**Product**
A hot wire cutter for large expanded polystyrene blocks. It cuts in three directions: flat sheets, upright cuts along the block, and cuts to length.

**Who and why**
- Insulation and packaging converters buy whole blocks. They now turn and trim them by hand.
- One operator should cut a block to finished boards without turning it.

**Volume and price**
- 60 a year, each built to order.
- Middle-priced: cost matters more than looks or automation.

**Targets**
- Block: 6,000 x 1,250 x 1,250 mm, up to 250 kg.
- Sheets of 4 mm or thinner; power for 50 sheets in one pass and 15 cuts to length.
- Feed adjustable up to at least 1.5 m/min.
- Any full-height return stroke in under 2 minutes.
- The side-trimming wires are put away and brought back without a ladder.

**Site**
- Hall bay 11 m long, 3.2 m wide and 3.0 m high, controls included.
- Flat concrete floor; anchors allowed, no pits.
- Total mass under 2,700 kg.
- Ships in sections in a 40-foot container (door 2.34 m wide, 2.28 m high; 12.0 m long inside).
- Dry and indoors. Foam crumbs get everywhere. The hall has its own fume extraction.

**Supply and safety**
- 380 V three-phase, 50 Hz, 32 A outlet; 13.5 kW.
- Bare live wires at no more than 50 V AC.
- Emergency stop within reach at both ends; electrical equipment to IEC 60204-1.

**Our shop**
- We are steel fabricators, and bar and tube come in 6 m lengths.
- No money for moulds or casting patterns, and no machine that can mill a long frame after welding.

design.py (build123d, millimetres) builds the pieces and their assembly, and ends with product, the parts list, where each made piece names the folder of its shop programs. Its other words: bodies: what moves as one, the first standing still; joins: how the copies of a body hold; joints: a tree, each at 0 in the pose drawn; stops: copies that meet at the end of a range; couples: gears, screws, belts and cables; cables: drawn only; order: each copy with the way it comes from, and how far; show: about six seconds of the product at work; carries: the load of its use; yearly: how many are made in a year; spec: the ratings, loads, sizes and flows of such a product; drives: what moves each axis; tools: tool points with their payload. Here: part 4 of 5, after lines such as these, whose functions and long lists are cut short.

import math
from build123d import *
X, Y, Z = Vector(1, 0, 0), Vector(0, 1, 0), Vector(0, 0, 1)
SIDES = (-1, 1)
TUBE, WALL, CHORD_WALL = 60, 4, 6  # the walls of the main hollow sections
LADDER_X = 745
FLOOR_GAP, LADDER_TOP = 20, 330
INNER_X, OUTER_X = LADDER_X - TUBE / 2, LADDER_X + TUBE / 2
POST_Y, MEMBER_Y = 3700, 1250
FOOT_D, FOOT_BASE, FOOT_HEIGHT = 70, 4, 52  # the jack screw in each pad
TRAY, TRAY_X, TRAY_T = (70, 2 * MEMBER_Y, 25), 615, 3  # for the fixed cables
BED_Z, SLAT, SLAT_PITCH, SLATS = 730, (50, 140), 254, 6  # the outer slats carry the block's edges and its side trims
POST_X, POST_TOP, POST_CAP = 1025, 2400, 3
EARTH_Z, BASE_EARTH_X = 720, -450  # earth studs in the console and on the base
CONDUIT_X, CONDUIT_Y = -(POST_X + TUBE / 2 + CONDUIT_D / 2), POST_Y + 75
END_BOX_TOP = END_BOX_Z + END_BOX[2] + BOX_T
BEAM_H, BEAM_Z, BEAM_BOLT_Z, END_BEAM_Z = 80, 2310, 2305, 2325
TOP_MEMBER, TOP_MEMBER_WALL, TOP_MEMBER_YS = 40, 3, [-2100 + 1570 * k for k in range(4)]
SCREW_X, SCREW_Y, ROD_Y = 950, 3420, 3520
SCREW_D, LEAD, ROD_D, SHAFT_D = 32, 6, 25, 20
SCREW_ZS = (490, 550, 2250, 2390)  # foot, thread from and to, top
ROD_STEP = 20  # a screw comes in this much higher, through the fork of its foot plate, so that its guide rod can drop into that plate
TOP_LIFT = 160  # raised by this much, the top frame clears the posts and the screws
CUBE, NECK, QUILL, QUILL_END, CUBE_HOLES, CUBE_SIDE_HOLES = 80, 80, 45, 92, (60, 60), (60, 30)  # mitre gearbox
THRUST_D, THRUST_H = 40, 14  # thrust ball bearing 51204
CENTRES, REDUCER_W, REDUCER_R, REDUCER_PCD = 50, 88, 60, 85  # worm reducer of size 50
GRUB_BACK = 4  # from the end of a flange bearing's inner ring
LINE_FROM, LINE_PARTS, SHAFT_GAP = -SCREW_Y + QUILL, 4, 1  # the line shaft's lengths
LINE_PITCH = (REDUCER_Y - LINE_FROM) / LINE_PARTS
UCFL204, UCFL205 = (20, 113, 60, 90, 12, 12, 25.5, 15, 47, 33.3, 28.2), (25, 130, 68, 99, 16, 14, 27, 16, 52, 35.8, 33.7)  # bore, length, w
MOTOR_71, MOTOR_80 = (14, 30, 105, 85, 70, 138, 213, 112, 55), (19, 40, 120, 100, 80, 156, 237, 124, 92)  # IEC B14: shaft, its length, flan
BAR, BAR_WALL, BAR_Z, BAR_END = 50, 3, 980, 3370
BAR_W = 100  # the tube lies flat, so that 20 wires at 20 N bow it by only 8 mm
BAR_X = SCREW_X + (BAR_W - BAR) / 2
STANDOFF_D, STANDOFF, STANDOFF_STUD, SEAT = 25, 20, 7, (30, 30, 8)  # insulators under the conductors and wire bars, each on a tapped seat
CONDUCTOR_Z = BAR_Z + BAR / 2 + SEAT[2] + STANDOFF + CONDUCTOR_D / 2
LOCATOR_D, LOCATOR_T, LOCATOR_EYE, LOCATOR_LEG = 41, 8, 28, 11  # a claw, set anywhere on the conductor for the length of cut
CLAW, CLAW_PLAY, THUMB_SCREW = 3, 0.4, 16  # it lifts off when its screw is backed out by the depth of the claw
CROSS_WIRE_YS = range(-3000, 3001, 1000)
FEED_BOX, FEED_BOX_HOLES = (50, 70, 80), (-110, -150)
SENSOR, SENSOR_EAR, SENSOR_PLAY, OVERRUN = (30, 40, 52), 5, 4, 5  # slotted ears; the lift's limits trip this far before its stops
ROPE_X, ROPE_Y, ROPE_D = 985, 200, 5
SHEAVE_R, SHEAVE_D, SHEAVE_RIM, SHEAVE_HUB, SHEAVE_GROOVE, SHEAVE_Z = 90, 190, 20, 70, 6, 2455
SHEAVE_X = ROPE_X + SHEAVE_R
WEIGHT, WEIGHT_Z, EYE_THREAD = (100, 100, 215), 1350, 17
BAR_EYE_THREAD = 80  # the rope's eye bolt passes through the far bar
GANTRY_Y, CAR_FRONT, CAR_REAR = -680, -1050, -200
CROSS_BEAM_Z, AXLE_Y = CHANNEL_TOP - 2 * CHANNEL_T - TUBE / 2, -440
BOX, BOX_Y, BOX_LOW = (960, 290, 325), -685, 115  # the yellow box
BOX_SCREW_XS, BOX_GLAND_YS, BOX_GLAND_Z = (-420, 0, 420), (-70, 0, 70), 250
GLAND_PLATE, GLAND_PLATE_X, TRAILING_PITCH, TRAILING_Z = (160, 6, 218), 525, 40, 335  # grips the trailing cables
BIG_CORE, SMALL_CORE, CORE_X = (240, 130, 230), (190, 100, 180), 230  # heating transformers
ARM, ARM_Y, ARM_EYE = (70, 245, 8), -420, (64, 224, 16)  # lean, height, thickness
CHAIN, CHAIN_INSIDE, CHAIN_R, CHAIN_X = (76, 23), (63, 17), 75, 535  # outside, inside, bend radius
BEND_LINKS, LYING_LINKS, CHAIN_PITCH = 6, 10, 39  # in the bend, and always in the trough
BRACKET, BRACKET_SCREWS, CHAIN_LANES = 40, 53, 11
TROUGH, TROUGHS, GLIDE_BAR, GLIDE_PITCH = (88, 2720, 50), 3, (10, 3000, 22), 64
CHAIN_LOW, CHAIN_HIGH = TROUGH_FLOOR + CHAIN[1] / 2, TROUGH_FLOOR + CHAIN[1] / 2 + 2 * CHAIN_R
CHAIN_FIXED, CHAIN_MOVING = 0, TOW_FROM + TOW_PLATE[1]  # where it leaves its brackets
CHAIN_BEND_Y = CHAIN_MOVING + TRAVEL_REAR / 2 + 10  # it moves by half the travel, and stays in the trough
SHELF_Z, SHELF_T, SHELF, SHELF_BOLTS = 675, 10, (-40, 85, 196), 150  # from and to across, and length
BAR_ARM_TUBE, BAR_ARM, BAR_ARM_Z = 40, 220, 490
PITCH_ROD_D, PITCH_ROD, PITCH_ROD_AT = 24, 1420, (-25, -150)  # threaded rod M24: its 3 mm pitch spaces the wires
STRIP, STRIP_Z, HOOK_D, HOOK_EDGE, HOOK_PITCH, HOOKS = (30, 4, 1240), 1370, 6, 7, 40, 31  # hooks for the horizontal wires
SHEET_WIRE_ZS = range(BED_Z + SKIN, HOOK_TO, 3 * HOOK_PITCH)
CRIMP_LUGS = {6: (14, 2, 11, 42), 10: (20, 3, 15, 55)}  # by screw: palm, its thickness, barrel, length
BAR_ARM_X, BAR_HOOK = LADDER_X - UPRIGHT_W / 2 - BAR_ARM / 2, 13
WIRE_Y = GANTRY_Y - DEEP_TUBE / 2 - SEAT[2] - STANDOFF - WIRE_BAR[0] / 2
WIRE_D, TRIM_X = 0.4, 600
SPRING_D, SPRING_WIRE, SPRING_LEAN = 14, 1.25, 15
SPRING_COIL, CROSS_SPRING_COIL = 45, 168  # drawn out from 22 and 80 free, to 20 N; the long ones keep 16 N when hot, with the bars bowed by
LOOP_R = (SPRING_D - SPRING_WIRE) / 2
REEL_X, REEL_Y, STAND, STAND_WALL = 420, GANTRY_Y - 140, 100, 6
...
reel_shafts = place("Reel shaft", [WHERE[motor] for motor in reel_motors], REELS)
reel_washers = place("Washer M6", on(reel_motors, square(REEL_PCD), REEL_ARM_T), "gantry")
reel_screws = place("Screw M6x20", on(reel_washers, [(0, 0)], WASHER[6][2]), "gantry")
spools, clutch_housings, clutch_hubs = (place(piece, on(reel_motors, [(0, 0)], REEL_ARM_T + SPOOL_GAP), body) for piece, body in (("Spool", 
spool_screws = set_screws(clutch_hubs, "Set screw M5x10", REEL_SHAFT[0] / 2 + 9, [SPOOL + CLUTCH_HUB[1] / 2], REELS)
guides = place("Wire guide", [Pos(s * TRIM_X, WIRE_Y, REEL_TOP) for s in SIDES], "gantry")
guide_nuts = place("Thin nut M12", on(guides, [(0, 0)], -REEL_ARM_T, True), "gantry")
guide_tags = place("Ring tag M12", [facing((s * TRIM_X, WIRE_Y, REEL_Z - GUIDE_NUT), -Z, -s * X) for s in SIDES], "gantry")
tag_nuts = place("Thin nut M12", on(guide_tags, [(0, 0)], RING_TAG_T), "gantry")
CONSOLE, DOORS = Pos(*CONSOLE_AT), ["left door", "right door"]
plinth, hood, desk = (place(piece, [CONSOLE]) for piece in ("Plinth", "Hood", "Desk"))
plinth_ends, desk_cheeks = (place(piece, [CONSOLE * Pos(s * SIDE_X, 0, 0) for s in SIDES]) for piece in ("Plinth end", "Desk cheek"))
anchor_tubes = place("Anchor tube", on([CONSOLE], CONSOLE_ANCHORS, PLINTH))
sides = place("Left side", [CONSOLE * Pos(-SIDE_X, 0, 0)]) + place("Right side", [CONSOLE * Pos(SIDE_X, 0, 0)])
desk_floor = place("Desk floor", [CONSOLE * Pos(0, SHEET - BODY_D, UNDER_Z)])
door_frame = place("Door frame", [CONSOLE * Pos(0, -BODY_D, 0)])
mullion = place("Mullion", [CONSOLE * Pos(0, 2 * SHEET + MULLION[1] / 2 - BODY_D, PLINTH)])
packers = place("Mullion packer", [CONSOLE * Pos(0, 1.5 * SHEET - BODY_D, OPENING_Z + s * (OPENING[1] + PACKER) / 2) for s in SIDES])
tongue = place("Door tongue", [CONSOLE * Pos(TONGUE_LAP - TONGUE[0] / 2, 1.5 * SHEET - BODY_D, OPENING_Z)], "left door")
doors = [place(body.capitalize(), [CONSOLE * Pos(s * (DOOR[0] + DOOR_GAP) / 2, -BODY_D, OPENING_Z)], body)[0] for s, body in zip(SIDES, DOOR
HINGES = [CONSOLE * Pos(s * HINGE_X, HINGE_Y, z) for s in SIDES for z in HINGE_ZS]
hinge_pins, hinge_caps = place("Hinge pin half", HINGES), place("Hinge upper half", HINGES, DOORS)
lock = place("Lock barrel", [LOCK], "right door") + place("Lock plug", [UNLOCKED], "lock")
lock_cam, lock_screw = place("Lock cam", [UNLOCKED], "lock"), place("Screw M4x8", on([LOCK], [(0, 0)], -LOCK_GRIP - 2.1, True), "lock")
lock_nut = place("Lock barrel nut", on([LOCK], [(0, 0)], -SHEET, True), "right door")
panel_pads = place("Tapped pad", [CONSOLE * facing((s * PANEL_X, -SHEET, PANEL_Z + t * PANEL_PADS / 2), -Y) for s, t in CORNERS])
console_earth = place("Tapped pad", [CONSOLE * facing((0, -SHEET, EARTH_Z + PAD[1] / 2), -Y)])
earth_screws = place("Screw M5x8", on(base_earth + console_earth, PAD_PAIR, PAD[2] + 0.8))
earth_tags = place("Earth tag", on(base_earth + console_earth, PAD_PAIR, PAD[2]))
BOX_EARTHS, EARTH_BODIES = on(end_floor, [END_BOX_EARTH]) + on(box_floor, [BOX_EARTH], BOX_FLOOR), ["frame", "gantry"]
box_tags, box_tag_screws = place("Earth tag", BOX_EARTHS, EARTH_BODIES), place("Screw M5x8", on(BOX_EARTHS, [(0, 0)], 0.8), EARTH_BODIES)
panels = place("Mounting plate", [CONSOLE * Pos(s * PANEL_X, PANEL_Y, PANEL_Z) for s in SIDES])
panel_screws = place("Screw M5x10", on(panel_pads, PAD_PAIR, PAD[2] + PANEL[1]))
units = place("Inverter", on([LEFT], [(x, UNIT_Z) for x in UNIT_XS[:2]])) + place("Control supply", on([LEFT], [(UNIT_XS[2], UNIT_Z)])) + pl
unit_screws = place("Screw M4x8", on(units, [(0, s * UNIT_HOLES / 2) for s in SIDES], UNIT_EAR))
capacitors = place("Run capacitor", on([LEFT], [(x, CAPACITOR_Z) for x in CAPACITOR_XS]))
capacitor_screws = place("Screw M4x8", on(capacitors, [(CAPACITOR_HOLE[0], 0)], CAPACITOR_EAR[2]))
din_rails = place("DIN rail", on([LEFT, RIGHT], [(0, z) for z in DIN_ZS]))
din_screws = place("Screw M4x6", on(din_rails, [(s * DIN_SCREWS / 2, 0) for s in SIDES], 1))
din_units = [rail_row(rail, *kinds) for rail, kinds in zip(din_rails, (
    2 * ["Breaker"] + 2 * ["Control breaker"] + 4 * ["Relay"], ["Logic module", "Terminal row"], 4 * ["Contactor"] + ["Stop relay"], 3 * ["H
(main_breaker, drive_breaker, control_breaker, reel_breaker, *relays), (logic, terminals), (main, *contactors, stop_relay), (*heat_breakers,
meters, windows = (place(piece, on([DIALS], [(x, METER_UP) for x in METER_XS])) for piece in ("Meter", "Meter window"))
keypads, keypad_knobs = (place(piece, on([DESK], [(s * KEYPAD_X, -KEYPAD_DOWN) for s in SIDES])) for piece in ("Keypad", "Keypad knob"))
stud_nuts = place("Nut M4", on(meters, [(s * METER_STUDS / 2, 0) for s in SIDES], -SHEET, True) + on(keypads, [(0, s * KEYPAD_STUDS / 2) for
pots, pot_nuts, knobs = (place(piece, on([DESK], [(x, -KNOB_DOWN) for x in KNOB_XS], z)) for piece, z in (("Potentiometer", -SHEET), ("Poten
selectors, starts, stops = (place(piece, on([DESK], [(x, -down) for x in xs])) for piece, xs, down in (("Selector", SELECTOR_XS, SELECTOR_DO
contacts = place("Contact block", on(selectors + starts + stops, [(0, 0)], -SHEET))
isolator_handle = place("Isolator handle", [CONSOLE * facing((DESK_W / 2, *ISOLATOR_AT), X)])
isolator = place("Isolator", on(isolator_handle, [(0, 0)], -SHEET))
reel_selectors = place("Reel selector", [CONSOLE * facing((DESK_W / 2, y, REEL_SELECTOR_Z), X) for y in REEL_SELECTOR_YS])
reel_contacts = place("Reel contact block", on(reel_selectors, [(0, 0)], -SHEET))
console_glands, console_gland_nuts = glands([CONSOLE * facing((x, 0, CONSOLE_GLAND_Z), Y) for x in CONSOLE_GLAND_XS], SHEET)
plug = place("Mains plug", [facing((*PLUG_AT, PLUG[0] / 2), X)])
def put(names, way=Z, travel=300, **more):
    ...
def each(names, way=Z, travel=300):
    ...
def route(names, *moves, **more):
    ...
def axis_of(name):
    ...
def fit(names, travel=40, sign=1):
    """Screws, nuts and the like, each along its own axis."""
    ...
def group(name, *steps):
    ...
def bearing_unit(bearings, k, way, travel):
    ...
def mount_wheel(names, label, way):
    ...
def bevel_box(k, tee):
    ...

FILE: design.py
def cross_drive(k):
    steps = put(bevel_box(k, True))
    for s, c in zip(SIDES, (k, k + 2)):
        steps += group(f"{CORNER_NAMES[c]} half shaft", put([cross_shafts[c]]), put(cross_keys[2 * c:2 * c + 2], Z, 20)) + put([f"@{CORNER_NAMES[c]} half shaft"], s * X, 60) + put(bevel_box(c, False), s * X, 60) + fit([corner_grubs[c]], 12)
    return group(f"cross drive {k + 1}", steps)


def line_part(k):
    """A length of the line shaft comes through its cross member from behind; then its bearing, rear key and coupling."""
    steps = group(f"line shaft {k + 1}", put([line_shafts[k]]), put([line_keys[2 * k]], Z, 20)) + route([f"@line shaft {k + 1}"], Y * (TOP_MEMBER_YS[k] + TOP_MEMBER / 2 + 10 - LINE_FROM - k * LINE_PITCH), Z * 300)
    if k == LINE_PARTS - 1:
        return group(f"line shaft {k + 1}", put([line_shafts[k]]), put(line_keys[2 * k:], Z, 20)) + put([f"@line shaft {k + 1}"], Y, 3300)
    return steps + bearing_unit(line_bearings, k, Y, 350) + put([line_keys[2 * k + 1]], Z, 20) + put([couplings[k]], Y, 70)


def post_group(k):
    sx, sy = CORNERS[k]
    extras = [put(outrigger_rails, -Y, 100) + put(outrigger_end, -Y, 100) + fit(lift_pads),
              put(end_floor, Y, 100) + put(end_foot, -Z, 50) + put(end_shell, Y, 100) + fit(cover_nuts, 10) + put(end_top, Y, 100) + each(stop_tube + stop_cap, Z, 100) + put(conduit, -X, 100) + put(clips, -X - Y, 100), [], []][k]
    return group(f"{CORNER_NAMES[k]} post", put([post_feet[k]]), put([posts[k]]), [step for tubes in post_tubes for step in fit(tubes[2 * k:2 * k + 2], 110)], put([post_caps[k]]),
                  put([post_stubs[k]], -sx * X), put([ties[k]], -sx * X), put([tie_plates[k]], -sx * X), put([screw_plates[k]], -sx * X), extras)


def wire_frame(s):
    mine = lambda names: half(names, s)
    steps = put(mine(low_insulators))
    for k, post in enumerate(mine(hook_posts)):
        steps += group(post.lower(), put([post]), put([mine(low_plugs)[k]], -Z), put([mine(high_plugs)[k]]), put([mine(strips)[k]], -s * X)) + put([f"@{post.lower()}"])
    rod, link = mine(pitch_rods)[0].lower(), mine(links)[0].lower()
    steps += group(rod, put(mine(pitch_rods)), fit(mine(inner_nuts), 100, -1)) + put([f"@{rod}"], Z, 120) + put(mine(high_insulators))
    steps += fit(mine(post_washers)) + fit(mine(post_bolts)) + fit(mine(rod_washers), 80) + fit(mine(rod_nuts), 80)
    steps += group(link, put(mine(links)), *[fit(mine(part)) for part in (lug_bolts, link_lugs, lug_washers, lug_nuts)]) + put([f"@{link}"], -Z, 80) + fit(mine(link_washers), 50) + fit(mine(link_nuts), 50)
    return group(f"{BARS[s > 0][:-4]} wire frame", steps) + put([f"@{BARS[s > 0][:-4]} wire frame"], s * X)


def screw_group(k):
    """Before the top frame comes down, each screw comes in from the side with its nut, slider, key and guide rod, and the rod drops into its foot plate."""
    name, slider, mine = SCREWS[k], f"{CORNER_NAMES[k]} slider", slice(4 * k, 4 * k + 4)
    flag = [] if k else put(flag_arm, -X) + put(lift_flag, -Y)
    rod = put([rods[k]], Z, 2000) + put([low_sleeves[k]], -Z, 150) + put([high_sleeves[k]], Z, 150) + fit([low_sleeve_screws[k], high_sleeve_screws[k]])
    return (group(name, put([screws[k], lead_nuts[k]]), group(slider, put([sliders[k]]), flag, put([bushes[k]], -Z, 80), fit(bush_screws[mine])), put([f"@{slider}"], Z, 1700), fit(lead_nut_screws[mine]), fit([screw_keys[k]], 20), rod)
            + route([f"@{name}"], ROD_STEP * Z, CORNERS[k][0] * 400 * X))


def bar_group(s):
    mine, name = lambda names: half(names, s), BARS[s > 0]
    far = put(hangers, -Z) + fit(eye_tube, 60) + fit(bar_eye, 100) + fit(eye_washer) + fit(eye_nut) + put(feed_box, X) + fit(feed_box_screws) if s > 0 else []
    return group(name, each(mine(bars)), fit(mine(bar_tubes), 60), put(mine(bar_seats)), far) + route([f"@{name}"], Z * 20, s * 400 * X)


def conductor_group(s):
    name = f"{BARS[s > 0]} conductor"
    return group(name, each(half(conductors, s)), *[fit(half(part, s)) for part in conductor_lugs]) + route([f"@{name}"], Z * 100, s * 400 * X)


def box_wall(k):
    name = box_walls[k].lower()
    return group(name, put([box_walls[k]]), fit(lid_nuts[1 - k::2])) + route([f"@{name}"], -SIDES[k] * 60 * Y, -400 * Z)


def rack_screw_way(name):
    """A screw under the carriage comes in along the rack."""
    y = WHERE[name].position.Y
    return route([name], axis_of(name) * 50, Y * math.copysign(800, y - AXLE_Y), Z * 800) if CAR_FRONT <= y <= CAR_REAR else fit([name], 70)


def with_lug(name, bar, lug):
    return group(name, put(bar), *[fit(part) for part in lug]) + put([f"@{name}"], -Y)

def panel_group(k):
    mine, name = lambda names: names[k * len(names) // 2:(k + 1) * len(names) // 2], ("drive plate", "heat plate")[k]
    clipped = [step for row in din_units[2 * k:2 * k + 2] for step in each(row, X, 300)]
    return group(name, put([panels[k]]), fit(mine(units)), fit(mine(unit_screws)), fit(mine(din_rails)), fit(mine(din_screws)), clipped, [] if k else fit(capacitors) + fit(capacitor_screws)) + put([f"@{name}"], -Y, 700)


def through_door(names, back):
    """What is fitted from inside the console comes in through a door opening."""
    steps = []
    for name in names:
        x, y, z = WHERE[name].position + axis_of(name) * back - CONSOLE_AT
        moves = axis_of(name) * back, Y * (-BODY_D / 3 - y), Z * (OPENING_Z - z), X * (math.copysign(PANEL_X, x) - x), -Y * DESK_D
        steps += route([name], *[move for move in moves if move.length > 0.1])
    return steps


def door_group(k):
    s, name = SIDES[k], DOORS[k]
    steps = put([doors[k]]) + put(hinge_caps[2 * k:2 * k + 2], -Y, 30) + (put(lock, -Y, 40) + fit(lock_nut, 30) + put(lock_cam, Y, 20) + fit(lock_screw) if k else put(tongue, Y, 20))
    return group(name, steps) + route([f"@{name}"], Z * 20, -Y * 500, turn={"at": list(HINGES[2 * k].position), "axis": [0, 0, s], "angle": 90})


order = [
    *each(bottom_chords), *fit(chord_tubes, 70, -1), *put(members + end_members), *put(foot_pads, -Z, 30), *put(rungs + ladder_ends), *fit(ladder_tubes, 70), *each(top_chords), *each(rails), *put(rail_stops), *each(trays), *put(travel_pads, X, 100), *put(base_earth),
    *each(troughs), *put(glide_bars), *put(chain_brackets[:1]), *fit(trough_screws), *fit(trough_nuts, 20), *put(chain_bend),
    *put(feet, -Z, 70), *fit(foot_nuts), *put(earth_tags[:2]), *fit(earth_screws[:2]),
    *group("carriage",
           put(cross_beams[:1]), put(channels), put(cross_beams[1:]), put(scraper_blocks + gantry_stubs + cable_arm), put(stub_flanges), put(bar_arms, -Y), fit(low_seats), put(travel_flag, X),
           group("box", put(box_floor), box_wall(0), put(box_ends[:1], -X), put(box_ends[1:], X)), put(["@box"], -Z, 400), put(axle_hangers + reducer_hanger, -Z), put(gland_plate, Y), put(tow_plate, Y),
           fit(trailing_glands), route(trailing_gland_nuts, -20 * Y, -400 * Z), put(chain_brackets[1:]), fit(tow_screws),
           *[mount_wheel(names, body, -Z) for names, body in zip(wheels, WHEELS)], put(scrapers[::2], -Y), put(scrapers[1::2], Y), fit(scraper_washers), fit(scraper_screws), fit(buffers),
           put(travel_drive, -Z), fit(travel_drive_washers), fit(travel_drive_screws), group("axle", put(axle), put(axle_keys[2:], Z, 20)), put(["@axle"], -X, 1500),
           *[bearing_unit(axle_bearings, k, s * X, 120) for k, s in enumerate(SIDES)], fit(axle_washers), fit(axle_bolts), put(axle_keys[:2], Z, 20), fit(pinions, 70, -1), fit(pinion_screws),
           fit(box_glands), fit(box_gland_nuts, 20), *[put(parts, -Y, 600) for parts in zip(cores, coils)], fit(core_screws), fit(box_tags[1:]), fit(box_tag_screws[1:]), box_wall(1), fit(front_screws), put(box_lid), fit(lid_screws),
           fit(grommet), fit(low_standoffs), with_lug("lower wire bar", lower_bar, low_lug), fit(low_bar_screws)),
    *put(["@carriage"], Z, 500), *route(racks, Z * 8, Y * 8600), *[step for screw in rack_screws for step in rack_screw_way(screw)], *fit(rack_pins, 70),
    *group("bed", put(bed_beams[:1]), put(short_slats), put(long_slats), put(bed_beams[1:], -Z), put(bed_legs, -Z), fit(leg_tubes, 70)), *put(["@bed"], Z, 800),
    *[step for k, s in enumerate(SIDES) for step in put(leg_packers[k::2] + leg_clamps[k::2], s * Y, 150)], *fit(leg_bolts, 180),
    *[step for k, (sx, sy) in enumerate(CORNERS) for step in route(leg_nuts[2 * k:2 * k + 2], -sx * 30 * X, sy * 200 * Y)],
    *group("portal", put(gantry_beam), put(high_shelves, -Z), put(uprights, -Z), put(low_shelves, -Z), put(stands), fit(high_seats), wire_frame(-1), wire_frame(1),
           [step for parts in (shelf_washers, shelf_bolts) for bolt in parts for step in route([bolt], axis_of(bolt) * 30, Y * 300)],
           fit(high_standoffs), with_lug("upper wire bar", upper_bar, high_lug), fit(bar_tags), fit(high_bar_screws), put(reel_arms), fit(arm_washers), fit(arm_screws), *[put(parts, -Z, 200) for parts in zip(reel_motors, reel_shafts)], fit(reel_washers), fit(reel_screws),
           *[group(name, put([spool]), put(clutch, -Z, 40)) + put([f"@{name}"], Z, 50) for name, spool, *clutch in zip(SPOOLS, spools, clutch_housings, clutch_hubs)], fit(spool_screws), fit(guides), fit(guide_nuts), fit(guide_tags), fit(tag_nuts)),
    *put(["@portal"], Z, 400), *fit(portal_bolts),
    *[step for k, (sx, _) in enumerate(CORNERS) for step in post_group(k) + put([f"@{CORNER_NAMES[k]} post"], sx * X, 400)],
    *[step for s in SIDES for step in route(half(tie_bolts, s), -s * 430 * X, Z * 2600)],
    *[step for k in range(4) for step in screw_group(k)],
    *group("top frame",
           put(top_members[:1]), each(top_beams[::2] + top_beams[1::2]), put(top_members[1:]), fit(member_tubes + motor_tubes, 50), put(head_plates, -Z), fit(beam_plates, 50, -1), put(cheeks), put(keeper, X),
           cross_drive(0), put(["@cross drive 1"]), *[line_part(k) for k in range(LINE_PARTS)], fit(line_bolts, 80), fit(line_nuts), fit(coupling_screws),
           put(lift_drive + brake, Y, 100), fit(lift_drive_screws, 70), group("tail", put(tail_shaft), put(tail_keys, Z, 20)), put(["@tail"], Y, 100),
           cross_drive(1), route(["@cross drive 2"], Y * 50, Z * 200), fit(box_screws), fit(tee_grubs, 12), mount_wheel(sheave, "sheave", Z)),
    *put(["@top frame"], Z, TOP_LIFT), *[step for s in SIDES for step in put(half(beam_shims, s), s * X, 100)], *fit(beam_bolts, 140),
    *[step for k in (0, 1) for step in group(f"end beam {k + 1}", put([end_beams[k]]), fit(end_beam_plates[k::2], 50, -1)) + put([f"@end beam {k + 1}"]) + put(end_beam_shims[k::2], SIDES[k] * Y, 100)], *fit(end_beam_bolts, 100),
    *put(thrust_seats, Z, 60), *put(thrust_balls, Z, 60), *put(thrust_tops, Z, 60), *fit(screw_nuts[0]), *fit(screw_nuts[1]),
    *[step for k in range(4) for step in bearing_unit(foot_bearings, k, -Z, 100)], *fit(foot_bolts),
    *[step for s in SIDES for step in bar_group(s)], *fit(bar_washers), *fit(bar_bolts, 90), *fit(bar_nuts),
    *fit(bar_standoffs), *[step for s in SIDES for step in conductor_group(s)], *fit(conductor_screws), *[step for s in SIDES for step in route(half(locators, s), -s * (CLAW + CLAW_PLAY / 2) * X, Z * 40)], *fit(thumb_screws),
    *fit(conduit_bush, 20), *put(weight, X), *fit(eye), *put(sensors[:3], X, 100), *put(sensors[3:], -X, 100), *fit(sensor_screws, 20),
    *fit(end_glands, 18), *fit(end_gland_nuts, 20), *fit(end_stop), *route(end_contacts, -20 * Y, -110 * Z, -300 * X), *put(end_core, -X), *route(end_core_screws, Z * 300, -X * 400), *fit(box_tags[:1]), *fit(box_tag_screws[:1]), *put(end_cover, -X), *fit(cover_screws),
    *group("console",
           put(plinth), put(plinth_ends + anchor_tubes), put(hood), fit(panel_pads + console_earth), put(sides[:1], -X), put(sides[1:], X), put(door_frame, -Y), put(packers, Y, 20), put(mullion, Z, 200), put(desk_floor, -Y), put(desk, -Y), put(desk_cheeks[:1], -X), put(desk_cheeks[1:], X), put(hinge_pins, -Y, 30),
           *[put(parts, axis_of(parts[0]), 60) for parts in [*zip(meters, windows), *zip(keypads, keypad_knobs)]], through_door(stud_nuts, 15), through_door(pots, -35), fit(pot_nuts), fit(knobs),
           fit(selectors + starts + stops + isolator_handle + reel_selectors), through_door(contacts + isolator + reel_contacts, -16),
           fit(console_glands), through_door(console_gland_nuts, 20), through_door(earth_tags[2:] + earth_screws[2:], 15), panel_group(0), panel_group(1), fit(panel_screws),
           door_group(0), door_group(1)),
    *put(["@console"], -Y, 600), *put(plug),
    {"put": sheet_springs + trim_springs + cross_springs, "in_place": "opened"},
]

# ---- Cables and wires
# Fixed runs are tied to the frame, and the ties are left out
#
# Supply rails
#   380 V 3~ 50 Hz, 25 A   plug, 5G6 cord (phases to the isolator, N and PE to the mains terminals), main breaker C32, main contactor; behind that, breakers for drives (C6), reels and each heat
#   230 V, 1 A             L1 and N ahead of the main contactor, through a breaker C4: control supply
#   230 V, 0.6 A           L2 behind the main contactor and N, through a breaker C4: reel motors
#   24 V DC, 4.5 A         control supply: stop relay, logic module and sensors; through the stop relay, the coils of contactors and reel relays
#   32 V AC, 155 A         near transformer in the yellow box: 60 horizontal wires of 12.4 ohm, 50 mm2 to each feed link; its breaker D16 passes 190 A here
#   32 V AC, 108 A         far transformer in the yellow box: 45 vertical wires of 13.4 ohm, 25 mm2 to each wire bar, 6 mm2 on to each wire guide; its breaker D10 passes 119 A here
#   40 V AC, 50 A          transformer in the end box: 20 cross wires of 16 ohm, 16 mm2 to each conductor; its breaker D6 passes 57 A here
# Loads and inputs
#   travel motor, 1.1 A (1.7 peak)        left inverter, 2.5 A; 4G1.5 in the energy chain
#   lift motor, 1.9 A (2.9 peak), brake   right inverter, 2.5 A (3.8 peak), and its brake output; 7G1.5 through the conduit
#   reel motors, 0.3 A each, with brakes  a relay to wind and one to unwind for each, worked by its selector, and a run capacitor across the two; the relays' second contacts lift the brake;
#                                         8G0.75 in the energy chain: wind, unwind and brake of each motor, N and PE
#   transformers, 13, 9 and 5 A           a breaker, a contactor, a fused regulator and a voltmeter each; 3G2.5
#   six sensors, 10 mA each               an input of the logic module each; 3 x 0.34
#   logic module, five outputs            to the inverters: forward and back (each to its limit, with the bars up), up (to its limit), down (to its limit, with the gantry parked),
#                                         and cutting speed, which is latched from the middle sensor on the way down until the bars rise
#   three stop buttons, in series         stop relay, which drops the main contactor and so cuts all four drives and the heat; the start buttons reset it
#   earth                                 from the mains terminal to the console's stud, and on to eight earth terminals for the cables and the base; studs in both transformer boxes

BEND, BLACK, EARTH, NEUTRAL_BLUE, NICHROME = 3.1, "black rubber", "#7fb21c plastic", "#3c8cd2 plastic", "stainless steel"  # bend radius in diameters

def spot(name, x=0, y=0, z=0):
    return (WHERE[name] * Pos(x, y, z)).position


def leg(body, d, *corners):
    """Points and directions along straight runs, with a bend at each corner."""
    corners = [Vector(corner) for corner in corners]
    ways = [(b - a).normalized() for a, b in zip(corners, corners[1:])]
    points = [(corners[0], ways[0])]
    for corner, a, b in zip(corners[1:], ways, ways[1:]):
        cut = BEND * d * math.tan(math.acos(min(a.dot(b), 1)) / 2)
        points += [(corner - a * cut, a), (corner + b * cut, b)] if cut > 0.1 else [(corner, a)]
    return [[body, [round(v, 2) for v in at], [round(v, 4) for v in way]] for at, way in points + [(corners[-1], ways[-1])]]


def cable(d, *runs, finish=BLACK):
    """Each run is a body and its corners; between two runs the cable hangs free."""
    return {"d": d, "finish": finish, "through": [point for body, *corners in runs for point in leg(body, d, *corners)]}


def outside(gland, by):
    return spot(gland, z=GLAND_OUT + by)


def inside(gland, by):
    return spot(gland, z=-GLAND_IN - by)


def motor_gland(name, size, out):
    return [spot(name, 61 + x, size[7] - 22, -0.19 * size[5] - 64) for x in (out, 0)]


def core_terminal(name, core, side, out, along=0):
    """Two corners: on the terminal block of a transformer, and out from its side (x, y)."""
    x, y = 0.4 * core[0] * side[0] + along, 15 * side[1]
    return [spot(name, x + k * side[0], y + k * side[1], core[2] + 11) for k in (0, out)]


HALF_HEIGHT = {kind: size[1] / 2 for kind, size in DIN_UNITS.items()} | dict.fromkeys(("Inverter", "Control supply", "Heat regulator"), 65) | {"Run capacitor": CAPACITOR[1] / 2 + CAPACITOR_TAG[1]}
BACK = {"Meter": 40, "Keypad": 18, "Potentiometer": 18, "Contact block": 46, "Reel contact block": 46, "Isolator": 72}
UP, DOWN, LOOM_Y = 1, -1, CONSOLE_AT[1] - 160


def terminal(name, end=UP, x=0):
    """The corners from a terminal to the loom's plane, less the last."""
    kind = name.rpartition("-")[0]
    if kind in BACK:
        back = [spot(name, x, 0, -BACK[kind] - k) for k in (0, 22)]
        return back + [back[1] - Z * 130] if kind == "Meter" else back
    return [spot(name, x, end * (HALF_HEIGHT[kind] + k), 85 if name in units else CAPACITOR[2] / 2 if name in capacitors else 18) for k in (0, 22)]


def loom(d, *links, finish=BLACK):
    leads = []
    for k, (a, b) in enumerate(links):
        a, b = terminal(*a), terminal(*b)
        y = next(y for lane in range(k, k + 12) if min(abs((y := LOOM_Y - 7 * (lane % 12)) - end[-1].Y) for end in (a, b)) > 2 * BEND * d)  # a lane that leaves room for both bends
        leads.append(cable(d, ("frame", *a, (a[-1].X, y, a[-1].Z), (b[-1].X, y, b[-1].Z), *b[::-1]), finish=finish))
    return leads


inverters, supply, regulators = units[:2], units[2], units[3:]
FIELD = [(terminals, x) for x in (-55, -35, -10, 25)] + [(heat_terminals, x) for x in (-34, -15, 4, 28)]  # in the order of the glands
TRAVEL, LIFT, REEL, SENSE, SHEET_HEAT, TRIM_HEAT, CROSS_HEAT, FAR_STOP, MAINS = range(9)
field = lambda k, aside=0: (FIELD[k][0], UP, FIELD[k][1] + aside)
NEUTRAL_IN, NEUTRAL, PE_IN, PE_ON, PE_STUD = ((mains_terminals, UP, 8 * k - 16) for k in range(5))
console_leads = loom(
    6, ((isolator[0], UP, -10), (main_breaker, UP)), ((main_breaker, DOWN, -15), (main, UP)), ((main_breaker, DOWN, 15), (control_breaker, UP, -9)),
    ((main, DOWN, -10), (drive_breaker, UP)), ((main, DOWN), (reel_breaker, UP, -9)), ((main, DOWN, 10), (heat_breakers[2], UP, 9)), *[((b, UP, 9), (a, UP, -9)) for a, b in zip(heat_breakers, heat_breakers[1:])],
    *[((drive_breaker, DOWN, 15 * s), (inverter, DOWN, -15)) for s, inverter in zip(SIDES, inverters)], ((inverters[0], DOWN, 15), field(TRAVEL)), ((inverters[1], DOWN, 15), field(LIFT)),
    *[link for breaker, contactor, regulator, bank in zip(heat_breakers, contactors, regulators, (SHEET_HEAT, TRIM_HEAT, CROSS_HEAT)) for link in (
        ((breaker, DOWN), (contactor, UP, -10)), ((contactor, DOWN, -10), (regulator, DOWN, -20)), ((regulator, DOWN, 20), field(bank)))],
) + loom(
    4.5, *[(NEUTRAL, (breaker, UP, 9)) for breaker in (control_breaker, reel_breaker)], finish=NEUTRAL_BLUE,
) + loom(
    4.5, ((control_breaker, DOWN), (supply, DOWN, -12)), ((supply, DOWN, 0), (stop_relay, UP, -6)), ((supply, DOWN, 12), (logic, UP, -48)), ((supply, DOWN, 12), field(SENSE, 20)),
    ((stop_relay, DOWN, -6), (main, UP, 14)), ((stop_relay, DOWN, 6), field(FAR_STOP)), *[((contact,), (stop_relay, UP, 6)) for contact in contacts[3:]],
    *[((stop_relay, DOWN), (contact, UP, -8)) for contact in contacts[:3] + reel_contacts], *[((contact, UP, 8), (contactor, UP, 12)) for contact, contactor in zip(contacts, contactors)],
    *[link for k, relay in enumerate(relays) for link in (
        ((reel_contacts[k // 2], UP, 8), (relay, DOWN, -4)), ((reel_breaker, DOWN), (relay, UP)), ((relay, DOWN, 4), field(REEL, 5 * k - 8)))],
    *[(field(SENSE, 5 * k - 15), (logic, UP, 9 * k - 31)) for k in range(len(sensors))], *[((logic, DOWN, 18 * k - 40), (inverters[k > 1], DOWN)) for k in range(5)],
    *[((keypads[k],), (inverters[k], UP)) for k in (0, 1)], *[((pots[k],), (regulators[k], UP, -20)) for k in range(3)], *[((meters[k],), (regulators[k], UP, 20)) for k in range(3)],
) + loom(
    3, *[((capacitors[k // 2], DOWN, SIDES[k % 2] * CAPACITOR_TAGS / 2), field(REEL, 5 * k - 8)) for k in range(len(relays))],
) + loom(
    5, (PE_ON, (heat_terminals, UP, 28)), ((heat_terminals, UP, 34), (terminals, UP, 57)), finish=EARTH,
)

# From the console under the end of the base and along the tray
TRAY_Z, TRAY_END, FLOOR_Y = FLOOR_GAP + TUBE + TRAY_T + 0.5, 1.5 * TRAY[1], -4620


def to_floor(k, d, shift=Vector()):
    row, x = FIELD[k]
    start, out = (spot(row, x + shift.X + shift.Z / 2, -HALF_HEIGHT[row.rpartition("-")[0]] - by, 18) for by in (0, 25))
    gland = console_glands[k]
    return [start, out, inside(gland, 60) + shift, outside(gland, 20) + shift, Vector(spot(gland).X + shift.X + shift.Z / 2 + 20, spot(gland).Y + 170, d / 2 + 0.5)]


def to_tray(k, d, lane, shift=Vector()):
    start, aside, floor = to_floor(k, d, shift), 16 * k + shift.X, d / 2 + 0.5
    y, under = FLOOR_Y + 400 - aside, aside - 620
    return [*start, (under, FLOOR_Y + 130 - aside / 2, floor), (under, y + 130, floor), (lane, y + 130, floor), (lane, -TRAY_END - 170, floor), (lane, -TRAY_END - 70, TRAY_Z + d / 2)]


def trailing(k, grip, d, *corners):
    """Along the trough, through the energy chain, and up to its grip on the gantry."""
    lane = CHAIN_X + (grip - 1.5) * CHAIN_LANES
    fixed = leg("frame", d, *to_tray(k, d, lane), (lane, CHAIN_FIXED - 200, TRAY_Z + d / 2), (lane, CHAIN_FIXED - 100, CHAIN_LOW), (lane, CHAIN_FIXED, CHAIN_LOW))
    bend = [["chain bend", [lane, CHAIN_BEND_Y + CHAIN_R * math.sin(a), CHAIN_LOW + CHAIN_R * (1 - math.cos(a))], [0, math.cos(a), math.sin(a)]] for a in (n * math.pi / 4 for n in range(5))]
    moving = leg("gantry", d, (lane, CHAIN_MOVING, CHAIN_HIGH), (lane, CHAIN_MOVING - BRACKET - 20, CHAIN_HIGH), outside(trailing_glands[grip], 20), inside(trailing_glands[grip], 40), *corners)
    return {"d": d, "finish": BLACK, "through": fixed + bend + moving}


def to_end_box(k, d, lane, gland, *corners):
    y, floor = spot(gland).Y, d / 2 + 0.5
    return cable(d, ("frame", *to_tray(k, d, lane), (lane, TRAY_END + 20, TRAY_Z + d / 2), (lane, max(y, TRAY_END + 150), floor + 20), (300, max(y, TRAY_END + 150), floor), (-400, y, floor), outside(gland, 160), inside(gland, 60), *corners))


BOX_Z, BACK_Y, MEMBER_TOP = BOX_LOW + BOX_GLAND_Z, GANTRY_Y + SHELF[2] / 2 + 8, BEAM_Z + BEAM_H / 2 + 7
reel_side = lambda k, s, out: spot(reel_motors[k], s * (REEL_FRAME / 2 - 2 + out), 0, -REEL_GEARHEAD - REEL_MOTOR / 2)
CORD_END = spot(isolator[0], z=-44) - Z * 32

supply_cables = [
    cable(16, ("frame", spot(plug[0]), spot(plug[0], z=-80), (spot(console_glands[MAINS]).X, PLUG_AT[1], CONSOLE_GLAND_Z), inside(console_glands[MAINS], -ISOLATOR_AT[0] - GLAND_IN), CORD_END - Z * 120, CORD_END)),
    trailing(TRAVEL, 0, 10, (-300, AXLE_Y - 23, TRAILING_Z), *motor_gland("Travel motor-1", MOTOR_71, 160)),
    trailing(SHEET_HEAT, 1, 10, outside(box_glands[5], 40), *core_terminal(cores[0], BIG_CORE, (0, 1), BOX_GLAND_YS[2] - 15, 60)[::-1]),
    trailing(TRIM_HEAT, 2, 10, outside(box_glands[4], 70), core_terminal(cores[1], BIG_CORE, (1, 0), 0)[0]),
    trailing(REEL, 3, 9, (600, BACK_Y + 10, TRAILING_Z + 20), (620, BACK_Y, BAR_ARM_Z + 40), (LADDER_X, BACK_Y, BAR_ARM_Z + 60), (LADDER_X, BACK_Y, REEL_Z - 25), (REEL_X + 110, REEL_Y + 60, REEL_Z - 25), reel_side(1, 1, 50), reel_side(1, 1, 0)),
    cable(7, ("gantry", reel_side(1, -1, 0), reel_side(1, -1, 50), (REEL_X - 130, REEL_Y + 30, GANTRY_BEAM_Z + 45), (REEL_X - 200, GANTRY_Y - 35, GANTRY_BEAM_Z + 40),
              (200 - REEL_X, GANTRY_Y - 35, GANTRY_BEAM_Z + 40), (130 - REEL_X, REEL_Y + 30, GANTRY_BEAM_Z + 45), reel_side(0, 1, 50), reel_side(0, 1, 0))),
    to_end_box(LIFT, 11, TRAY_X - 23, end_glands[0], (CONDUIT_X, CONDUIT_Y, END_BOX_TOP - 120), (CONDUIT_X, CONDUIT_Y, BEAM_Z + 10), (CONDUIT_X, TOP_MEMBER_YS[-1] + 100, BEAM_Z + 10),
               (CONDUIT_X - 10, TOP_MEMBER_YS[-1], MEMBER_TOP + 10), (-SCREW_X, TOP_MEMBER_YS[-1], MEMBER_TOP), (-400, TOP_MEMBER_YS[-1], MEMBER_TOP), *motor_gland("Lift motor-1", MOTOR_80, 120)),
    to_end_box(CROSS_HEAT, 10, TRAY_X - 11, end_glands[1], *core_terminal(end_core[0], SMALL_CORE, (-1, 0), 70)[::-1]),
    to_end_box(FAR_STOP, 9, TRAY_X, end_glands[3], spot(end_contacts[0], z=-80) - Z * 150, spot(end_contacts[0], z=-80), spot(end_contacts[0], z=-BACK["Contact block"])),
]
for k, (core, finish) in enumerate(((NEUTRAL_IN, NEUTRAL_BLUE), (PE_IN, EARTH))):
    start, end = CORD_END - Y * (10 * k - 5), terminal(*core)
    supply_cables.append(cable(5, ("frame", start, start - Vector(30, 0, 45), (end[1].X, start.Y, UNDER_Z - 60), (end[1].X, start.Y, end[1].Z), *end[::-1]), finish=finish))

chain_runs = [{"d": 12, "finish": "black plastic", "through": [[body, [x, y, z], list(Y)], ["chain bend", [x, CHAIN_BEND_Y - lying, z], list(Y)]]}
              for body, y, z, lying in (("frame", CHAIN_FIXED, CHAIN_LOW, LYING_LINKS * CHAIN_PITCH), ("gantry", CHAIN_MOVING, CHAIN_HIGH, 0)) for x in (CHAIN_X - GLIDE_PITCH / 2, CHAIN_X + GLIDE_PITCH / 2)]

# Six sensor leads and the base's earth wire share one gland, whose seal has seven holes and is drawn with one
SHARED = [Vector(5.4 * math.cos(k * math.pi / 3), 0, 5.4 * math.sin(k * math.pi / 3)) for k in range(6)]
tag_end = lambda k: [spot(earth_tags[k], 0, -22 - by, 3.5) for by in (0, 25)]
signal_cables = [cable(5, ("frame", *to_floor(SENSE, 5), (tag_end(0)[1].X, FLOOR_Y + 60, 3), tag_end(0)[1] - Y * 60, tag_end(0)[0]), finish=EARTH),
                 *[cable(5, ("frame", *tag_end(k), (tag_end(k)[1].X, LOOM_Y, EARTH_Z - 30), (end[1].X, LOOM_Y, end[1].Z), *end[::-1]), finish=EARTH) for k, end in ((2, terminal(terminals, UP, 62)), (3, terminal(*PE_STUD)))]]
for tag, body, (core, size, side) in zip(box_tags, EARTH_BODIES, ((end_core[0], SMALL_CORE, -1), (cores[1], BIG_CORE, 1))):
    end, out = spot(core, side * 0.35 * size[0], 0, size[2] + 20), spot(tag, 0, -47, 3.5)
    signal_cables.append(cable(5, (body, spot(tag, 0, -22, 3.5), out, (out.X, out.Y, end.Z + 35), end + Z * 35, end), finish=EARTH))
for k, sensor in enumerate(sensors):
    ends = [spot(sensor, 0, -SENSOR[1] / 2 - by, SENSOR[2] / 2) for by in (22, 0)]
    if k < 3:
        lane, (x, y, _) = TRAY_X + 10 + 7 * k, ends[0]
        way = [*to_tray(SENSE, 4.5, lane, SHARED[k]), (lane, min(y, TRAY_END) - 40, TRAY_Z + 2.25), (lane, y - 10, 150), (x, y, 150)]
    else:
        ends = [spot(sensor, 0, -SENSOR[1] / 2 - by, SENSOR[2] / 2) for by in (6 * k + 20, 0)]
        way = to_floor(SENSE, 4.5, SHARED[k])
        way += [(ends[0].X, FLOOR_Y + 100, 2.75), (ends[0].X, ends[0].Y, 2.75)]
    signal_cables.append(cable(4.5, ("frame", *way, *ends)))

# Heating current, from the transformers to both ends of each bank of wires
lug_end = lambda name, d, out=0: spot(name, 0, -CRIMP_LUGS[d][3] - out, CRIMP_LUGS[d][2] / 2)
LOW_LUG, (NEAR_LUG, FAR_LUG) = lug_end(low_lug[0][0], 6, 35), (lug_end(lug, 6) for lug in conductor_lugs[0])
ring_end = lambda name, d, out=0: spot(name, RING_TAGS[d][2] + out, 0, RING_TAG_BARREL[0] / 2 + 0.2)
eye_at = lambda x: spot(cable_arm[0], x, *ARM_EYE[:2])
core_top = lambda y, up: spot(cores[1], -60, y, BIG_CORE[2] + 20 + up)
LOOP_Z, LOOP_X, LOOP_DROP = 1450, BAR_X + BAR_W / 2 + 15, 200  # hanging loops to the bars; each has 300 mm to spare at the lowest place, and is drawn short
heating_cables = [
    *[cable(14, ("gantry", *core_terminal(cores[0], BIG_CORE, (0, -1), -BOX_GLAND_YS[0] - 15, 60 * s), outside(gland, 45), (s * 640, lug_end(lug, 10).Y, LINK_Z - 120), lug_end(lug, 10, 45) - Z * 110, lug_end(lug, 10, 45), lug_end(lug, 10)))
      for s, gland, lug in zip(SIDES, box_glands[::3], link_lugs)],
    cable(10, ("gantry", core_top(-8, 0), core_top(-8, 38), (-340, BOX_Y, BOX_Z + 47), inside(box_glands[1], 35), outside(box_glands[1], 40), (-550, BOX_Y + 25, LOW_LUG.Z), (LOW_LUG.X, BOX_Y + 25, LOW_LUG.Z), LOW_LUG, lug_end(low_lug[0][0], 6))),
    cable(10, ("gantry", core_top(8, 0), core_top(8, 38), (-340, BOX_Y + BOX_GLAND_YS[2], BOX_Z + 47), inside(box_glands[2], 35), outside(box_glands[2], 70), (-640, BOX_Y + 140, BAR_ARM_Z + 30), (-715, eye_at(0).Y, BAR_ARM_Z + 60), eye_at(50), eye_at(-50),
               (-LADDER_X - 40, BACK_Y, BED_Z + 40), (-LADDER_X, BACK_Y, BED_Z + 200), (-LADDER_X, BACK_Y, GANTRY_BEAM_Z + 45), lug_end(high_lug[0][0], 6, 36), lug_end(high_lug[0][0], 6))),
    *[cable(6, ("gantry", ring_end(low, 6), ring_end(low, 6, 70), ring_end(high, 12, 30), ring_end(high, 12))) for low, high in zip(bar_tags, guide_tags)],
    cable(10, ("frame", spot(end_core[0], -50, 0, SMALL_CORE[2] + 20), spot(end_core[0], -50, 0, SMALL_CORE[2] + 80), inside(end_glands[4], 80), outside(end_glands[4], 30), (TUBE / 2 + 7 - POST_X, POST_Y, BED_Z + 100),
               (TUBE / 2 + 7 - POST_X, POST_Y, LOOP_Z + 50), (TUBE / 2 + 7 - POST_X, POST_Y - 80, LOOP_Z + 50), (-LOOP_X, POST_Y - 160, LOOP_Z + 50), (-LOOP_X, POST_Y - 160, LOOP_Z)),
          ("near bar", (-LOOP_X, NEAR_LUG.Y + 80, BAR_Z - LOOP_DROP), (-LOOP_X, NEAR_LUG.Y, BAR_Z - LOOP_DROP), (-LOOP_X, NEAR_LUG.Y, NEAR_LUG.Z), NEAR_LUG)),
    cable(10, ("frame", *core_terminal(end_core[0], SMALL_CORE, (1, 0), 70), inside(end_glands[2], 60), outside(end_glands[2], 160), (-400, spot(end_glands[2]).Y, 5.5), (TRAY_X, spot(end_glands[2]).Y, 5.5), (TRAY_X, spot(end_glands[2]).Y, 120),
               (OUTER_X + 40, spot(end_glands[2]).Y, 120), (POST_X + TUBE / 2 + 7, POST_Y + 200, 120), (POST_X + TUBE / 2 + 7, POST_Y, 120),
               (POST_X + TUBE / 2 + 7, POST_Y, LOOP_Z + 50), (POST_X + TUBE / 2 + 7, POST_Y - 160, LOOP_Z + 50), (POST_X + TUBE / 2 + 7, POST_Y - 160, LOOP_Z)),
          ("far bar", spot(feed_box[0], -FEED_BOX[0] / 2, 0, -FEED_BOX[2] / 2 - 20), spot(feed_box[0], -FEED_BOX[0] / 2, 0, -FEED_BOX[2] / 2))),
    cable(10, ("far bar", spot(feed_box[0], -FEED_BOX[0] + 8, 0, FEED_BOX[2] / 2), spot(feed_box[0], -FEED_BOX[0] + 8, 0, FEED_BOX[2] / 2 + 60), (LOOP_X, FAR_LUG.Y, BAR_Z - 40), (LOOP_X, FAR_LUG.Y, FAR_LUG.Z), FAR_LUG)),
]

# The block lies on 25 mm strips of waste foam if no skin is cut off it, so that the cross wires leave it below
spring_end = lambda name: spot(name, (CROSS_SPRING_COIL if name in cross_springs else SPRING_COIL) + 3 * LOOP_R + SPRING_WIRE / 2)
ROD_X, ROD_FRONT = LADDER_X + PITCH_ROD_AT[0], GANTRY_Y + PITCH_ROD_AT[1] - (PITCH_ROD_D + WIRE_D) / 2 - 0.2


def to_spool(guide, s):
    """Through the guide, over its mouth, and onto the spool's core."""
    end = Vector(s * REEL_X, REEL_Y + (SPOOL_CORE + WIRE_D) / 2, REEL_TOP)
    way = (end - spot(guide)).normalized()
    centre = spot(guide, z=GUIDE_HEAD[1] - GUIDE_MOUTH) + way * (GUIDE_BORE / 2 + GUIDE_MOUTH)
    return [centre + (Z * math.sin(a) - way * math.cos(a)) * (GUIDE_MOUTH + WIRE_D) for a in (k * math.pi / 8 for k in range(5))] + [end + Z * (GUIDE_HEAD[1] + WIRE_D)]


hot_wires = [
    *[cable(WIRE_D, ("gantry", (HOOK_EDGE - HOOK_X, HOOK_Y, z), (-ROD_X - 2, ROD_FRONT, z), (ROD_X + 2, ROD_FRONT, z), spring_end(spring)), finish=NICHROME) for z, spring in zip(SHEET_WIRE_ZS, sheet_springs)],
    cable(WIRE_D, ("gantry", spring_end(trim_springs[1]), (0, WIRE_Y, GANTRY_BEAM_Z - BAR_HOOK - HOOK_EDGE)), finish=NICHROME),
    *[cable(WIRE_D, ("gantry", spring_end(spring), *to_spool(guide, s)), finish=NICHROME) for s, spring, guide in zip(SIDES, trim_springs[::2], guides)],
    *[cable(WIRE_D, ("near bar", (LOCATOR_EYE + HOOK_EDGE - SCREW_X, y, CONDUCTOR_Z), (-TRIM_X, y, CONDUCTOR_Z)), ("far bar", (TRIM_X, y, CONDUCTOR_Z), spring_end(spring)), finish=NICHROME) for y, spring in zip(CROSS_WIRE_YS, cross_springs)],
]
over_sheave = [["frame", [SHEAVE_X - SHEAVE_R * math.cos(a), ROPE_Y, SHEAVE_Z + SHEAVE_R * math.sin(a)], [math.sin(a), 0, math.cos(a)]] for a in (k * math.pi / 4 for k in range(5))]
rope = {"d": ROPE_D, "finish": "steel", "through": [["far bar", list(spot(bar_eye[0], z=45)), list(Z)], *over_sheave, ["frame", list(spot(keeper[0])), list(-Z)], ["counterweight", list(spot(eye[0], z=45)), list(-Z)]]}
cables = supply_cables + chain_runs + signal_cables + heating_cables + console_leads + hot_wires + [rope]

# ---- What each piece is

S235, DC01, C45, FREE_CUTTING = "mild steel S235", "steel DC01", "steel C45", "free-cutting steel 11SMnPb30"
BLUE, YELLOW, GREY, BLACKENED = "#1c4c8c paint", "#dcb21c paint", "#cfcdc6 paint", "blackened steel"
LIFT_UNIT = "geared motor: IEC 80 B14 brake motor 400 V 0.75 kW 1400 rpm, brake 8 N m, on a worm reducer size 50, 7.5:1, hollow shaft bushed to 20"
TRAVEL_UNIT = "geared motor: IEC 71 B14 motor 400 V 0.37 kW 1370 rpm on a two-stage worm reducer size 50, 150:1, 80 N m, hollow shaft 25"
BEVEL_UNIT = "spiral bevel gearbox 80, 1:1, 40 N m, hollow shafts 20"
SCREW_UNIT = "lead screw Tr32 x 6, right hand, ends machined, with its bronze flange nut"
CLUTCH_UNIT = "friction slip clutch, set to 0.85 N m, bore 12, with a knurled housing 38 to press into a spool"
COARSE = {4: 0.7, 5: 0.8, 6: 1, 8: 1.25, 10: 1.5, 12: 1.75, 16: 2, 20: 2.5, 24: 3}


def thread(male, d, start, end, pitch=None):
    return {"male": male, "d": d, "pitch": pitch or COARSE[d], "from": list(start), "to": list(end)}


def made(folder, material, finish):
    return {"folder": folder, "material": material, "finish": finish}


def bought(name, material, finish, grams, threads=()):
    return {"bought": name, "material": material, "finish": finish, "grams": grams, **({"threads": threads} if threads else {})}


def grub_thread(size):
    return [thread(False, 6, (0, size[10] / 2, size[9] - GRUB_BACK), (0, size[0] / 2, size[9] - GRUB_BACK))]

def copies(piece, shape):
    return [spot * shape for spot in PLACES[piece]]


REDUCER_THREADS = [thread(False, 8, (x, s * REDUCER_W / 2, z), (x, s * (REDUCER_W / 2 - 14), z)) for x, z in square(REDUCER_PCD) for s in SIDES]
BEVEL_THREADS = [thread(False, 8, (x, y, s * CUBE / 2), (x, y, s * (CUBE / 2 - 12))) for x, y in grid(*CUBE_HOLES) for s in SIDES]
BEVEL_THREADS += [thread(False, 8, (x, s * CUBE / 2, z), (x, s * (CUBE / 2 - 12), z)) for x, z in grid(*CUBE_SIDE_HOLES) for s in SIDES]
BARREL, RING = [thread(True, 22, (0, 0, 0), (0, 0, -14), 1.5)], [thread(False, 22, (0, 0, 0), (0, 0, -14), 1.5)]

pieces = {
    "Bottom chord": made("bottom_chord", S235, BLUE),
    "Top chord": made("top_chord", S235, BLUE),
    "Ladder upright": made("ladder_upright", S235, BLUE),
    "Ladder end": made("ladder_end", S235, BLUE),
    "Cross member": made("cross_member", S235, BLUE),
    "End member": made("end_member", S235, BLUE),
    "Crush tube": made("crush_tube", S235, BLUE),
    "Long crush tube": made("long_crush_tube", S235, BLUE),
    "Short crush tube": made("short_crush_tube", S235, BLUE),
    "Motor crush tube": made("motor_crush_tube", S235, BLUE),
    "Rail": made("rail", S235, BLUE),
    "Rail stop": made("rail_stop", S235, BLUE),
    "Foot pad": made("foot_pad", S235, BLUE),
    "Cable tray": made("cable_tray", S235, BLUE),
    "Chain trough": made("chain_trough", S235, BLUE),
    "Glide bar": made("glide_bar", S235, BLUE),
    "Long slat": made("long_slat", S235, BLUE),
    "Short slat": made("short_slat", S235, BLUE),
    "Bed beam": made("bed_beam", S235, BLUE),
    "Bed leg": made("bed_leg", S235, BLUE),
    "Leg crush tube": made("leg_crush_tube", S235, BLUE),
    "Leg plate": made("leg_plate", S235, BLUE),
    "Middle leg": made("middle_leg", S235, BLUE),
    "Post": made("post", S235, BLUE),
    "Post cap": made("post_cap", S235, BLUE),
    "Post foot": made("post_foot", S235, BLUE),
    "Post stub": made("post_stub", S235, BLUE),
    "Post tie": made("post_tie", S235, BLUE),
    "End plate": made("end_plate", S235, BLUE),
    "Shim": made("shim", S235, BLUE),
    "Screw foot plate": made("screw_foot_plate", S235, BLUE),
    "Outrigger rail": made("outrigger_rail", S235, BLUE),
    "Outrigger upright": made("outrigger_upright", S235, BLUE),
    "Tapped pad": made("tapped_pad", S235, BLUE),
    "End box shell": made("end_box_shell", S235, BLUE),
    "End box floor": made("end_box_floor", S235, BLUE),
    "End box top": made("end_box_top", S235, BLUE),
    "End box cover": made("end_box_cover", S235, BLUE),
    "Stop tube": made("stop_tube", S235, BLUE),
    "Top beam": made("top_beam", S235, BLUE),
    "End beam": made("end_beam", S235, BLUE),
    "Top member": made("top_member", S235, BLUE),
    "Motor member": made("motor_member", S235, BLUE),
    "Head plate": made("head_plate", S235, BLUE),
    "Sheave cheek": made("sheave_cheek", S235, BLUE),
    "Rope keeper": made("rope_keeper", S235, BLUE),
    "Sheave": made("sheave", S235, BLUE),
    "Conduit clip": made("conduit_clip", S235, YELLOW),
    "Counterweight": made("counterweight", S235, YELLOW),
    "Lift bar": made("lift_bar", S235, YELLOW),
    "Rope bar": made("rope_bar", S235, YELLOW),
    "Bar crush tube": made("bar_crush_tube", S235, YELLOW),
    "Insulator seat": made("insulator_seat", S235, YELLOW),
    "Lift flag": made("lift_flag", S235, YELLOW),
    "Flag arm": made("flag_arm", S235, YELLOW),
    "Scraper block": made("scraper_block", S235, YELLOW),
    "Slider plate": made("slider_plate", S235, YELLOW),
    "Cable hanger": made("cable_hanger", S235, YELLOW),
    "Sensor flag": made("sensor_flag", S235, YELLOW),
    "Side channel": made("side_channel", S235, YELLOW),
    "Rail scraper": made("rail_scraper", S235, YELLOW),
    "Cross beam": made("cross_beam", S235, YELLOW),
    "Gantry stub": made("gantry_stub", S235, YELLOW),
    "Stub flange": made("stub_flange", S235, YELLOW),
    "Wire bar arm": made("wire_bar_arm", S235, YELLOW),
    "Axle hanger": made("axle_hanger", S235, YELLOW),
    "Reducer hanger": made("reducer_hanger", S235, YELLOW),
    "Box front": made("box_front", S235, YELLOW),
    "Box back": made("box_back", S235, YELLOW),
    "Box floor": made("box_floor", S235, YELLOW),
    "Box end": made("box_end", S235, YELLOW),
    "Box lid": made("box_lid", S235, YELLOW),
    "Gland plate": made("gland_plate", S235, YELLOW),
    "Tow plate": made("tow_plate", S235, YELLOW),
    "Cable arm": made("cable_arm", S235, YELLOW),
    "Gantry upright": made("gantry_upright", S235, YELLOW),
    "Shelf": made("shelf", S235, YELLOW),
    "Gantry beam": made("gantry_beam", S235, YELLOW),
    "Reel stand": made("reel_stand", S235, YELLOW),
    "Hook post": made("hook_post", S235, YELLOW),
    "Post plug": made("post_plug", S235, YELLOW),
    "Hook strip": made("hook_strip", S235, YELLOW),
    "Plinth": made("plinth", DC01, GREY),
    "Plinth end": made("plinth_end", DC01, GREY),
    "Left side": made("left_side", DC01, GREY),
    "Right side": made("right_side", DC01, GREY),
    "Hood": made("hood", DC01, GREY),
    "Desk": made("desk", DC01, GREY),
    "Desk floor": made("desk_floor", DC01, GREY),
    "Desk cheek": made("desk_cheek", DC01, GREY),
    "Door frame": made("door_frame", DC01, GREY),
    "Mullion packer": made("mullion_packer", DC01, GREY),
    "Door tongue": made("door_tongue", DC01, GREY),
    "Left door": made("left_door", DC01, GREY),
    "Right door": made("right_door", DC01, GREY),
    "Mullion": made("mullion", S235, GREY),
    "Anchor tube": made("anchor_tube", S235, GREY),
    "Conduit": made("conduit", S235, GREY),
    "Line shaft": made("line_shaft", C45, BLACKENED),
    "Tail shaft": made("tail_shaft", C45, BLACKENED),
    "Cross shaft": made("cross_shaft", C45, BLACKENED),
    "Drive axle": made("drive_axle", C45, BLACKENED),
    "Coupling": made("coupling", C45, BLACKENED),
    "Pinion": made("pinion", C45, BLACKENED),
    "Guide wheel": made("guide_wheel", C45, BLACKENED),
    "Plain wheel": made("plain_wheel", C45, BLACKENED),
    "Wheel pin": made("wheel_pin", C45, BLACKENED),
    "Stop sleeve": made("stop_sleeve", FREE_CUTTING, BLACKENED),
    "Wheel spacer": made("wheel_spacer", FREE_CUTTING, BLACKENED),
    "Guide rod": made("guide_rod", "hardened shaft steel", "ground steel"),
    "Conductor": made("conductor", "aluminium 6063-T6", "aluminium"),
    "Wire locator": made("wire_locator", "brass C260", "brass"),
    "Lower wire bar": made("lower_wire_bar", "brass C260", "brass"),
    "Upper wire bar": made("upper_wire_bar", "brass C260", "brass"),
    "Wire guide": made("wire_guide", "brass C360", "brass"),
    "Feed link": made("feed_link", "copper", "copper"),
    "Insulator plate": made("insulator_plate", "phenolic laminate", "#d8c98a plastic"),
    "Reel arm": made("reel_arm", "phenolic laminate", "#2b2826 plastic"),
    "Spool": made("spool", "acetal (POM)", "grey plastic"),
    "Mounting plate": made("mounting_plate", "galvanised steel DX51D", "zinc steel"),
    "Ball bearing outer ring": bought("ball bearing 6204-2RS, 20 x 47 x 14, sealed", "bearing steel 100Cr6", "ground steel", 74),
    "Ball bearing inner ring": bought("ball bearing 6204-2RS, 20 x 47 x 14, sealed", "bearing steel 100Cr6", "ground steel", 32),
    "Levelling foot": bought("levelling jack screw M16 with a 70 mm foot", "steel", "zinc steel", 220, [thread(True, 16, (0, 0, FOOT_BASE), (0, 0, FOOT_HEIGHT - 10))]),
    "Rack": bought("rack module 3, 30 x 30, ends cut for butting, in lengths of 306, 254 and 306 teeth", "steel C45", "blackened steel", 51000),
    "Spring pin": bought("slotted spring pin ISO 8752 8 x 40", "spring steel", "blackened steel", 9),
    "Energy chain": bought("energy chain for gliding, 63 x 17 inside, bend radius 75, 4.53 m long", "pa6", "black plastic", 300),
    "Chain bracket": bought("end bracket with cable ties, for an energy chain 63 x 17", "pa6", "black plastic", 25),
    "UCFL204 housing": bought("oval flanged bearing unit UCFL204, with grub screws", "cast iron", "#1c4682 paint", 300),
    "UCFL204 outer ring": bought("oval flanged bearing unit UCFL204, with grub screws", "bearing steel 100Cr6", "bright steel", 88),
    "UCFL204 inner ring": bought("oval flanged bearing unit UCFL204, with grub screws", "bearing steel 100Cr6", "bright steel", 72, grub_thread(UCFL204)),
    "UCFL205 housing": bought("oval flanged bearing unit UCFL205, with grub screws", "cast iron", "#1c4682 paint", 420),
    "UCFL205 outer ring": bought("oval flanged bearing unit UCFL205, with grub screws", "bearing steel 100Cr6", "bright steel", 105),
    "UCFL205 inner ring": bought("oval flanged bearing unit UCFL205, with grub screws", "bearing steel 100Cr6", "bright steel", 90, grub_thread(UCFL205)),
    "Lift reducer": bought(LIFT_UNIT, "aluminium", "#2e2e30 paint", 2300, REDUCER_THREADS),
    "Lift worm": bought(LIFT_UNIT, "steel", "steel", 400),
    "Lift worm wheel": bought(LIFT_UNIT, "bronze", "bronze", 900),
    "Lift motor": bought(LIFT_UNIT, "aluminium", "#2e2e30 paint", 6400),
    "Lift cowl": bought(LIFT_UNIT, "mild steel", "#55555a paint", 340),
    "Lift rotor": bought(LIFT_UNIT, "steel", "steel", 2800),
    "Travel reducer": bought(TRAVEL_UNIT, "aluminium", "#77736e paint", 3300, REDUCER_THREADS),
    "Travel worm": bought(TRAVEL_UNIT, "steel", "steel", 700),
    "Travel worm wheel": bought(TRAVEL_UNIT, "bronze", "bronze", 900),
    "Travel motor": bought(TRAVEL_UNIT, "aluminium", "#77736e paint", 4100),
    "Travel cowl": bought(TRAVEL_UNIT, "mild steel", "#55555a paint", 180),
    "Travel rotor": bought(TRAVEL_UNIT, "steel", "steel", 1700),
    "Lift brake": bought(LIFT_UNIT, "steel", "zinc steel", 1400),
    "Bevel housing": bought(BEVEL_UNIT, "cast iron", "#1d1f24 paint", 2300, BEVEL_THREADS),
    "Bevel wheel": bought(BEVEL_UNIT, "steel", "steel", 300),
    "Bevel pinion": bought(BEVEL_UNIT, "steel", "steel", 360, [thread(False, 6, (0, 16, QUILL_END - 6), (0, SHAFT_D / 2, QUILL_END - 6))]),
    "Lead screw": bought(SCREW_UNIT, "steel C45", "blackened steel", 9300, [thread(True, 20, (0, 0, THRUST_Z + THRUST_H - 2), (0, 0, SCREW_ZS[3]))]),
    "Lead nut": bought(SCREW_UNIT, "bronze", "bronze", 890),
    "Ball bush": bought("self-aligning linear ball bush 25 x 40 x 59, flanged, 0.5 degrees each way, 980 N", "bearing steel", "ground steel", 340),
    "Thrust bearing seat washer": bought("thrust ball bearing 51204, 20 x 40 x 14", "bearing steel 100Cr6", "ground steel", 31),

    "Thrust bearing balls": bought("thrust ball bearing 51204, 20 x 40 x 14", "bearing steel 100Cr6", "bright steel", 21),
    "Thrust bearing shaft washer": bought("thrust ball bearing 51204, 20 x 40 x 14", "bearing steel 100Cr6", "ground steel", 31),
    "Key 6x6": bought("parallel key DIN6885 A 6 x 6 x 20", "steel C45", "steel", 5),
    "Key 8x7": bought("parallel key DIN6885 A 8 x 7 x 32", "steel C45", "steel", 13),
    "Circlip": bought("bore circlip DIN 472 47 x 1.75", "spring steel", "blackened steel", 6),
    "Buffer": bought("rubber buffer 30 x 25 with a stud M8", "rubber", "black rubber", 35, [thread(True, 8, (0, 0, 0), (0, 0, -10))]),
    "Standoff insulator": bought("standoff insulator 20 high, stud and insert M6, 600 V", "polyester", "#8c2a1c plastic", 22, [thread(True, 6, (0, 0, 0), (0, 0, -STANDOFF_STUD)), thread(False, 6, (0, 0, STANDOFF), (0, 0, STANDOFF - 12))]),
    "Thumb screw": bought("knurled thumb screw DIN 464 M4 x 16", "steel", "zinc steel", 8, [thread(True, 4, (0, 0, 0), (0, 0, -THUMB_SCREW))]),
    "Wire spring": bought("tension spring 1.25 x 14, 17 coils, 0.6 N/mm from 6 N, with loops", "stainless spring steel 301", "stainless steel", 7),
    "Cross wire spring": bought("tension spring 1.25 x 14, 64 coils, 0.16 N/mm from 6 N, with loops", "stainless spring steel 301", "stainless steel", 26),
    "Weld nut M5": bought("hexagon weld nut DIN 929 M5", "mild steel S235", "steel", 2, [thread(False, 5, (0, 0, 0), (0, 0, 4))]),
    "Crimp lug M6": bought("tubular crimp lug M6 for 16 to 25 mm2", "copper", "tin", 10),
    "Crimp lug M10": bought("tubular crimp lug M10 for 50 mm2", "copper", "tin", 30),
    "Conical washer M10": bought("conical lock washer DIN 6796 M10", "spring steel", "zinc steel", 6),
    "Conical washer M24": bought("conical lock washer DIN 6796 M24", "spring steel", "zinc steel", 92),
    "Eye bolt": bought("eye bolt DIN 580 M10", "steel", "zinc steel", 110, [thread(True, 10, (0, 0, 0), (0, 0, -EYE_THREAD))]),
    "Long eye bolt": bought("collared eye bolt M10 with a shank of 80", "steel", "zinc steel", 145, [thread(True, 10, (0, 0, 0), (0, 0, -BAR_EYE_THREAD))]),
